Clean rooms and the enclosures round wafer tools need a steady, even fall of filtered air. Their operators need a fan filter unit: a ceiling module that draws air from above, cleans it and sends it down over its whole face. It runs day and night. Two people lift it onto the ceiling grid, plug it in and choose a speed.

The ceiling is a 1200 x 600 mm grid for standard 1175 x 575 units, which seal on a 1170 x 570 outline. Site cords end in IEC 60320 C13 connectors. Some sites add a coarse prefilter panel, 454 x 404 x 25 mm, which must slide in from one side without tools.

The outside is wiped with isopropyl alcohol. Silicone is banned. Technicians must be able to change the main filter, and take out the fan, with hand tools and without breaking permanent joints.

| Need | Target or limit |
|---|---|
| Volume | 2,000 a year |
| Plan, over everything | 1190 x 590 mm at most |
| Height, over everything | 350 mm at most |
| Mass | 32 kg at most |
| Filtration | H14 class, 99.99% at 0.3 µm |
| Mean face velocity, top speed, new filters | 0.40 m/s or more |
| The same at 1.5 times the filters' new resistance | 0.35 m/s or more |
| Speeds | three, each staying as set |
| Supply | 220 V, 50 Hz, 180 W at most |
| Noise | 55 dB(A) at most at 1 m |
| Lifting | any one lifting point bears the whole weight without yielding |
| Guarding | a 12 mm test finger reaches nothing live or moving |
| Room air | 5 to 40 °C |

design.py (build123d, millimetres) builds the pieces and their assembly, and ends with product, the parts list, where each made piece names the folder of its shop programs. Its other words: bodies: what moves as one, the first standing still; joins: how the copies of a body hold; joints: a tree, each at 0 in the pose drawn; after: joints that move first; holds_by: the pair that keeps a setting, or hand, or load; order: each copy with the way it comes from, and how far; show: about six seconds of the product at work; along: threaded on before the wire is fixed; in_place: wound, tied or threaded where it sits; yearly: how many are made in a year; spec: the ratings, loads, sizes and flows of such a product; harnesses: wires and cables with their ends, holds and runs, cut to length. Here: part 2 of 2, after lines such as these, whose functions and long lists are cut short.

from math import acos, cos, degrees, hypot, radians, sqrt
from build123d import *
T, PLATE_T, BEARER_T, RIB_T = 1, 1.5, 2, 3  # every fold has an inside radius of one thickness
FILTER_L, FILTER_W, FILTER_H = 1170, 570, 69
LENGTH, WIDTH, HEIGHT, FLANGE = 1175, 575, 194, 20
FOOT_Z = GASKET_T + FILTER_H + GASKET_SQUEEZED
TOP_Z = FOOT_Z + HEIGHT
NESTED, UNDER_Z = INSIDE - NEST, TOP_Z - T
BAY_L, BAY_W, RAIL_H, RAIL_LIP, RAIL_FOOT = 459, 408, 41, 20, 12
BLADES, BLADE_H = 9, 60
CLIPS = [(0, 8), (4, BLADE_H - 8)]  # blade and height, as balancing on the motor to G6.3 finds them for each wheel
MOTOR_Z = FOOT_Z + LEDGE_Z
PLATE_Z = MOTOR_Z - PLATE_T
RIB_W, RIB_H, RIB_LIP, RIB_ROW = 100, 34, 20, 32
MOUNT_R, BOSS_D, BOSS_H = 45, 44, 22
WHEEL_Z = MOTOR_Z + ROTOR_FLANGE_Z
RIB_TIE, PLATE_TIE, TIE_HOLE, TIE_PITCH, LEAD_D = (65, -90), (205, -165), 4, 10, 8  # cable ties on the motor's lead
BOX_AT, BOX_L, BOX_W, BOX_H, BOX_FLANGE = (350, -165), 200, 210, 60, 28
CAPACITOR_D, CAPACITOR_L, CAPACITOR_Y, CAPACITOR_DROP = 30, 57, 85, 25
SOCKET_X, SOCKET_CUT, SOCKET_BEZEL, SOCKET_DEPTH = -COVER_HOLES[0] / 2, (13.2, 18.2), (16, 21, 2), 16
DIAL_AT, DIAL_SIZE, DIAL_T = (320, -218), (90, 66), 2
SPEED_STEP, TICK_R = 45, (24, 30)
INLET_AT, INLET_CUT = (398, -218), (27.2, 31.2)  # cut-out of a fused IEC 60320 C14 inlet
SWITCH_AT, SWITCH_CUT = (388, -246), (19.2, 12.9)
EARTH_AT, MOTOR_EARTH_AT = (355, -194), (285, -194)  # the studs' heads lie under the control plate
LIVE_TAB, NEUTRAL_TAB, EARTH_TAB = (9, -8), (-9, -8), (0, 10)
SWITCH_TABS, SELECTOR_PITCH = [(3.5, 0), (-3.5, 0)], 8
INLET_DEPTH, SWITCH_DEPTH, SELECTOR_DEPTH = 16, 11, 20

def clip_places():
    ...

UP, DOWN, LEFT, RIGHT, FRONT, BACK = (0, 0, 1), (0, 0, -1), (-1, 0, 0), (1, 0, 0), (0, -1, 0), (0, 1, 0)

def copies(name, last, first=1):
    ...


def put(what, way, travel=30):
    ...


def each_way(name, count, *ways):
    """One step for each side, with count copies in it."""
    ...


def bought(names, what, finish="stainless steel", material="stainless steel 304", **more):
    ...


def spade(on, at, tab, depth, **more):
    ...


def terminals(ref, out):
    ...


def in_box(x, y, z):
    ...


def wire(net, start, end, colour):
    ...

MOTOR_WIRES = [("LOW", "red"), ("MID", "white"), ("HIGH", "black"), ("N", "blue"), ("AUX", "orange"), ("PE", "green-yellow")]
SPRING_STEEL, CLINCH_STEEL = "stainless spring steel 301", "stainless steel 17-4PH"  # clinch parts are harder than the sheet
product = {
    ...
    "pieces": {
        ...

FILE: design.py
        **bought(["Motor socket"], "snap-in panel socket Mini-Fit 2x3, 600 V 9 A, with leads", "white plastic", "PA6 V0", grams=5),
        **bought(["Balance clip"], "fan balancing clip 0.5 g", material=SPRING_STEEL, flexible=True),
        # All rivets are closed-end blind rivets, set from one side
        **bought([f"{n} rivet" for n in ("Top", "End", "Rail", "Runner", "Tab")], "RIVET 3.2x2"),
        **bought(["Seam rivet", "Side rivet"], "RIVET 3.2x2.2"),
        **bought(["Bearer rivet", "Lap rivet", "Guard rivet"], "RIVET 3.2x3"),
        **bought(["Rib rivet"], "RIVET 3.2x4.5"),
        **bought(["Handle screw"], "ISO7380 M4x8"),
        **bought(["Cover screw", "Port screw"], "ISO7380 M4x6"),
        **bought(["Retainer screw"], "ISO7380 M3x5"),  # with a locking patch
        **bought(["Set screw"], "ISO4026 M3x8"),  # with a locking patch
        **bought(["Key screw"], "ISO4026 M3x4"),  # with a locking patch
        **bought(["Board screw"], "ISO7380 M3x6"),
        **bought(["Wheel screw", "Plate screw"], "ISO4762 M5x10"),
        **bought(["Mount screw"], "ISO4762 M6x16"),
        **bought(["Board washer"], "DIN137 M3", material=SPRING_STEEL),
        **bought(["Handle washer", "Cover washer", "Earth washer"], "DIN137 M4", material=SPRING_STEEL),
        **bought(["Wheel washer", "Plate washer"], "DIN137 M5", material=SPRING_STEEL),
        **bought(["Mount lock washer"], "DIN137 M6", material=SPRING_STEEL),
        **bought(["Capacitor washer"], "DIN137 M8", material=SPRING_STEEL),
        **bought(["Retainer nut"], "CLINCH M3", material=CLINCH_STEEL),
        **bought(["Cover nut", "Port nut"], "CLINCH M4", material=CLINCH_STEEL),
        **bought(["Bearer nut"], "CLINCH M5"),
        **bought(["Standoff"], "STANDOFF M3x10", material=CLINCH_STEEL),
        **bought(["Earth stud"], "STUD M4x10", material=CLINCH_STEEL),
        **bought(["Earth nut"], "ISO4032 M4"),
        **bought(["Capacitor nut"], "ISO4035 M8"),
        **bought(["Bush nut"], "ISO4035 M10x0.75"),
    },
    "bodies": {
        "housing": ["Shell-1"],
        "wheel": ["Motor rotor-1", "Wheel disc-1", "Wheel shroud-1", *copies("Fan blade", BLADES),
                  *copies("Wheel washer", 6), *copies("Wheel screw", 6), *copies("Balance clip", len(CLIPS))],
        "knob": ["Selector shaft-1", "Knob-1", "Set screw-1"],
        "rocker": ["Rocker-1"],
    },
    "joins": [
        *[[b, on, "stake"] for b in copies("Fan blade", BLADES) for on in ("Wheel disc-1", "Wheel shroud-1")],
        *[[f"Balance clip-{n}", f"Fan blade-{i + 1}", "clamp"] for n, (i, _) in enumerate(CLIPS, 1)],
        ["Control box-1", "Shell-1", "weld"],  # six spot welds, with a flat electrode outside
        # Nuts, studs and standoffs are self-clinching: the sheet flows into a groove under their knurl
        *[[n, "Control box-1", "press"] for n in copies("Standoff", 4) + copies("Cover nut", 4)],
        *[[n, f"Bearer-{i}", "press"] for i in (1, 2) for n in copies("Bearer nut", 4 * i, 4 * i - 3)],
        *[[n, "Shell-1", "press"] for n in copies("Port nut", 3) + copies("Earth stud", 2) + copies("Retainer nut", 6)],
        *[[n, f"End panel-{i}", "press"] for i in (1, 2) for n in copies("Retainer nut", 3 * i + 6, 3 * i + 4)],
        *[[n, "Shell-1", "snap"] for n in ("Mains inlet-1", "Power switch-1")],
        ["Motor socket-1", "Control box-1", "snap"],
        *[[f"{edge} potting-{i}", on, "glue"] for edge in ("Side", "End") for i in (1, 2)
          for on in (f"Frame {edge.lower()}-{i}", "Media pack-1", "Face screen-1")],
        *[[f"{edge} gasket-{i + upper}", f"Frame {edge.lower()}-{i}", "glue"] for edge in ("Side", "End") for i in (1, 2) for upper in (0, 2)],
        *[[f"Side gasket-{i + upper}", f"End gasket-{j + upper}", "glue"] for i in (1, 2) for j in (1, 2) for upper in (0, 2)],  # bonded corners
        *[[f"Sealant bead-{i}", on, "glue"] for i in (1, 2) for on in (f"End panel-{i}", "Shell-1")],
    ],
    "joints": [
        {"name": "fan", "type": "hinge", "on": "housing", "moves": "wheel", "at": [0, 0, WHEEL_Z], "axis": DOWN},
        {"name": "speed", "type": "hinge", "on": "housing", "moves": "knob", "at": [*DIAL_AT, TOP_Z], "axis": DOWN,
         "range": [-SPEED_STEP, SPEED_STEP], "holds_by": ["Selector-1", "Selector shaft-1"]},
        {"name": "power", "type": "hinge", "on": "housing", "moves": "rocker", "at": [*SWITCH_AT, TOP_Z], "axis": BACK,
         "range": [0, 20], "holds_by": ["Power switch-1", "Rocker-1"]},
    ],
    "harnesses": [  # each ring goes on its stud before washer and nut
        {"name": "Motor lead", "after": "Mount screw-1",
         "ends": {"motor": {"on": "Motor stator-1", "by": "lead", "at": [0, -BOSS_D / 2, MOTOR_Z - 14], "out": FRONT},
                  "plug": {"on": "Motor socket-1", "by": "Mini-Fit 2x3", "at": in_box(SOCKET_X, 0, -BOX_H - SOCKET_BEZEL[2]), "out": DOWN,
                           "row": BACK, "after": "Plate screw-1"}},
         "holds": {"rib": {"tie": "Plate rib-1", "at": [*RIB_TIE, PLATE_Z - RIB_H - LEAD_D / 2], "along": RIGHT},
                   "plate": {"tie": "Motor plate-1", "at": [*PLATE_TIE, PLATE_Z - LEAD_D / 2], "along": RIGHT}},
         "runs": [{"via": ["motor", 112, "rib", 168, "plate", 130, "plug"], "cover": "sleeve"}],
         "wires": [wire(net, f"motor.{n}", f"plug.{n}", colour) for n, (net, colour) in enumerate(MOTOR_WIRES, 1)]},
        {"name": "Socket leads", "after": "Earth nut-1",
         "ends": {"socket": {"on": "Motor socket-1", "by": "lead", "at": in_box(SOCKET_X, 0, SOCKET_DEPTH - BOX_H), "out": UP, "row": BACK},
                  "board": terminals("J2", LEFT),
                  "earth": {"on": "Earth stud-2", "by": "ring M4", "at": [*MOTOR_EARTH_AT, UNDER_Z], "out": FRONT, "row": DOWN}},
         "runs": [["socket", 55, "board"], ["socket", 90, "earth"]],
         "wires": [wire(net, f"socket.{n}", "earth.1" if net == "PE" else f"board.{n}", colour) for n, (net, colour) in enumerate(MOTOR_WIRES, 1)]},
        {"name": "Capacitor leads", "after": "Earth nut-1",
         "ends": {"can": {"on": "Run capacitor-1", "by": "lead", "at": in_box(BOX_L / 2 - T - CAPACITOR_L, CAPACITOR_Y, -CAPACITOR_DROP), "out": LEFT},
                  "board": terminals("J3", BACK)},
         "runs": [["can", 80, "board"]],
         "wires": [wire("AUX", "can.1", "board.1", "orange"), wire("N", "can.2", "board.2", "blue")]},
        {"name": "Controls", "after": "Earth nut-1",
         "ends": {"neutral": spade("Mains inlet-1", INLET_AT, NEUTRAL_TAB, INLET_DEPTH),
                  "switch": spade("Power switch-1", SWITCH_AT, SWITCH_TABS[1], SWITCH_DEPTH),
                  "selector": spade("Selector-1", DIAL_AT, (0, 0), T + SELECTOR_DEPTH, pitch=SELECTOR_PITCH, row=BACK), "board": terminals("J1", RIGHT)},
         "holds": {"fork": {"at": in_box(78, -20, -36), "along": BACK}},
         "runs": [["neutral", 70, "fork"], ["switch", 90, "fork"], ["selector", 135, "fork"], ["fork", 60, "board"]],
         "wires": [wire("L", "switch.1", "board.1", "brown"), wire("L", "selector.1", "board.2", "brown"), wire("N", "neutral.1", "board.3", "blue"),
                   wire("HIGH", "selector.2", "board.4", "black"), wire("MID", "selector.3", "board.5", "white"), wire("LOW", "selector.4", "board.6", "red")]},
        {"name": "Live link", "after": "Earth nut-1",
         "ends": {"fuse": spade("Mains inlet-1", INLET_AT, LIVE_TAB, INLET_DEPTH),
                  "switch": spade("Power switch-1", SWITCH_AT, SWITCH_TABS[0], SWITCH_DEPTH)},
         "runs": [["fuse", 50, "switch"]], "wires": [wire("L fused", "fuse.1", "switch.1", "brown")]},
        {"name": "Earth lead", "after": "Earth nut-1",
         "ends": {"inlet": spade("Mains inlet-1", INLET_AT, EARTH_TAB, INLET_DEPTH),
                  "earth": {"on": "Earth stud-1", "by": "ring M4", "at": [*EARTH_AT, UNDER_Z], "out": FRONT, "row": DOWN}},
         "runs": [["inlet", 85, "earth"]], "wires": [wire("PE", "inlet.1", "earth.1", "green-yellow")]},
    ],
    "order": [
        {"group": "wheel", "steps": [{"put": ["Wheel disc-1"]}, put(copies("Fan blade", BLADES), UP), put("Wheel shroud-1", UP)]},
        {"group": "motor", "steps": [
            {"put": ["Motor stator-1", "Motor rotor-1"]}, put("@wheel", UP, 100),
            put(copies("Wheel washer", 6), UP, 110), put(copies("Wheel screw", 6), UP, 110),
            *[put(f"Balance clip-{n}", tuple(at.x_axis.direction), 12) for n, at in enumerate(clip_places(), 1)]]},
        {"group": "fan", "steps": [
            {"put": ["Plate rib-1"]}, put("Motor plate-1", UP), put(copies("Rib rivet", 12), UP),
            put("@motor", UP), put(copies("Mount lock washer", 4), DOWN), put(copies("Mount screw", 4), DOWN)]},
        {"group": "box", "steps": [{"put": ["Control box-1"]}, put(copies("Standoff", 4), UP),
                                   {"put": copies("Cover nut", 4), "path": [[0, 0, 5], [0, BOX_W, 0]]}]},
        {"group": "bay", "steps": [
            {"put": ["Back rail-1"]}, put("Left rail-1", LEFT), put("Right rail-1", RIGHT), *each_way("Tab rivet", 1, LEFT, RIGHT),
            *each_way("Runner", 1, RIGHT, LEFT), *each_way("Runner rivet", 3, LEFT, RIGHT)]},
        *[{"group": f"bearer {i}", "steps": [{"put": [f"Bearer-{i}"]}, put(copies("Bearer nut", 4 * i, 4 * i - 3), UP)]} for i in (1, 2)],
        *[{"group": f"end {i}", "steps": [{"put": [f"End panel-{i}"]}, put(copies("Retainer nut", 3 * i + 6, 3 * i + 4), inside),
                                          put(f"Deflector-{i}", inside), put(copies("End rivet", 3 * i, 3 * i - 2), outside)]}
          for i, inside, outside in ((1, RIGHT, LEFT), (2, LEFT, RIGHT))],
        {"group": "housing", "steps": [
            {"put": ["Shell-1"]}, put(copies("Earth stud", 2), UP), *each_way("Retainer nut", 3, BACK, FRONT),
            put(copies("Port nut", 3), DOWN), {"put": ["@box"], "path": [[0, 0, -20], [0, 40, 0], [0, 0, -HEIGHT]]},
            put(copies("Handle", 2), UP), put("Handle brace-1", LEFT, 100), put("Handle brace-2", RIGHT, 100),
            put(copies("Handle washer", 4), DOWN), put(copies("Handle screw", 4), DOWN),
            put("@bay", UP), put("Front rail-1", FRONT, 40), put(copies("Rail rivet", 12), DOWN), put(copies("Port screw", 3), UP),
            put("Inlet guard-1", DOWN, 200), put("Inlet ring-1", DOWN, 200), put(copies("Guard rivet", 6), UP),
            *[{"put": [f"@bearer {i}"], "path": [[0, y, 0], [0, 0, -HEIGHT]]} for i, y in ((1, 30), (2, -30))],
            *each_way("Bearer rivet", 5, FRONT, BACK), put("@end 1", LEFT, 130), put("@end 2", RIGHT, 130),
            *each_way("Seam rivet", 8, FRONT, BACK), *each_way("Side rivet", 4, FRONT, BACK),
            put(copies("Top rivet", 12), UP), put(copies("Lap rivet", 4), DOWN),
            {"put": copies("Sealant bead", 2), "in_place": "poured"},
            put(["Selector-1", "Selector shaft-1"], DOWN), put("Control plate-1", UP), put("Bush nut-1", UP), put("Knob-1", UP),
            put("Set screw-1", BACK), put("Mains inlet-1", UP), put(["Power switch-1", "Rocker-1"], UP), put("Motor socket-1", DOWN),
            put("Circuit board-1", DOWN, 200), put(copies("Board washer", 4), DOWN), put(copies("Board screw", 4), DOWN),
            {"put": ["Run capacitor-1"], "path": [[-45, 0, 0], [0, 0, -HEIGHT]]},
            *[{"put": [n], "path": [[12, 0, 0], [0, 0, -HEIGHT]]} for n in ("Capacitor washer-1", "Capacitor nut-1")],
            put(copies("Earth washer", 2), DOWN), put(copies("Earth nut", 2), DOWN),
            {"put": ["Box cover-1"], "path": [[0, 0, -BOX_H - 3], [0, 40, 0], [0, 0, -HEIGHT]]},
            put(copies("Cover washer", 4), DOWN), put(copies("Cover screw", 4), DOWN),
            put("@fan", DOWN, 200), put(copies("Plate washer", 8), DOWN), put(copies("Plate screw", 8), DOWN)]},
        *[{"group": f"keyed end {i}", "steps": [{"put": [f"Frame end-{i}"]}, put(f"Corner key-{front}", FRONT, 50), put(f"Corner key-{back}", BACK, 50),
                                                put(copies("Key screw", 8 * i - 2, 8 * i - 5), outside)]}
          for i, front, back, outside in ((1, 1, 2, LEFT), (2, 4, 3, RIGHT))],
        {"put": ["@keyed end 1"]}, put(copies("Frame side", 2), RIGHT, 50), put(copies("Key screw", 2), FRONT), put(copies("Key screw", 8, 7), BACK),
        put(["Face screen-1", "Media pack-1"], RIGHT, FILTER_L), put("@keyed end 2", RIGHT, 50),
        put(copies("Key screw", 16, 15), FRONT), put(copies("Key screw", 10, 9), BACK),
        *[{"put": [n], "in_place": "poured"} for n in copies("Side potting", 2) + copies("End potting", 2)],
        *each_way("Side gasket", 2, DOWN, UP), *each_way("End gasket", 2, DOWN, UP),
        put("@housing", UP, 60),  # its weight seats it on the gasket
        *each_way("Retaining plate", 1, FRONT, BACK, LEFT, RIGHT), *each_way("Retainer screw", 3, FRONT, BACK, LEFT, RIGHT),
    ],
    "show": [
        {"move": {"speed": -SPEED_STEP}, "seconds": 0.6}, {"move": {"power": 20}, "seconds": 0.4},
        {"move": {"fan": 500}, "seconds": 2, "steady": True},
        {"move": {"fan": 900, "speed": SPEED_STEP}, "seconds": 1, "steady": True},
        {"move": {"fan": 2160}, "seconds": 2, "steady": True},
    ],
    "spec": {
        "size": [LENGTH, WIDTH, TOP_Z + RAIL_H],  # without retaining plates and screw heads, 2.7 a side
        "grams": 28000, "volts": 220, "watts": 160, "rpm": 1200, "range_c": [5, 40],
        "loads": [{"on": "Handle-1", "newtons": 280, "way": UP}],
        "mates": [["Shell-1", "FFU"]],
        "flows": [{"of": "air", "bar": 0.0024, "in": [70, 10, TOP_Z - 10], "out": [400, 0, FOOT_Z]}],  # from the mouth to the face of the media
    },
}
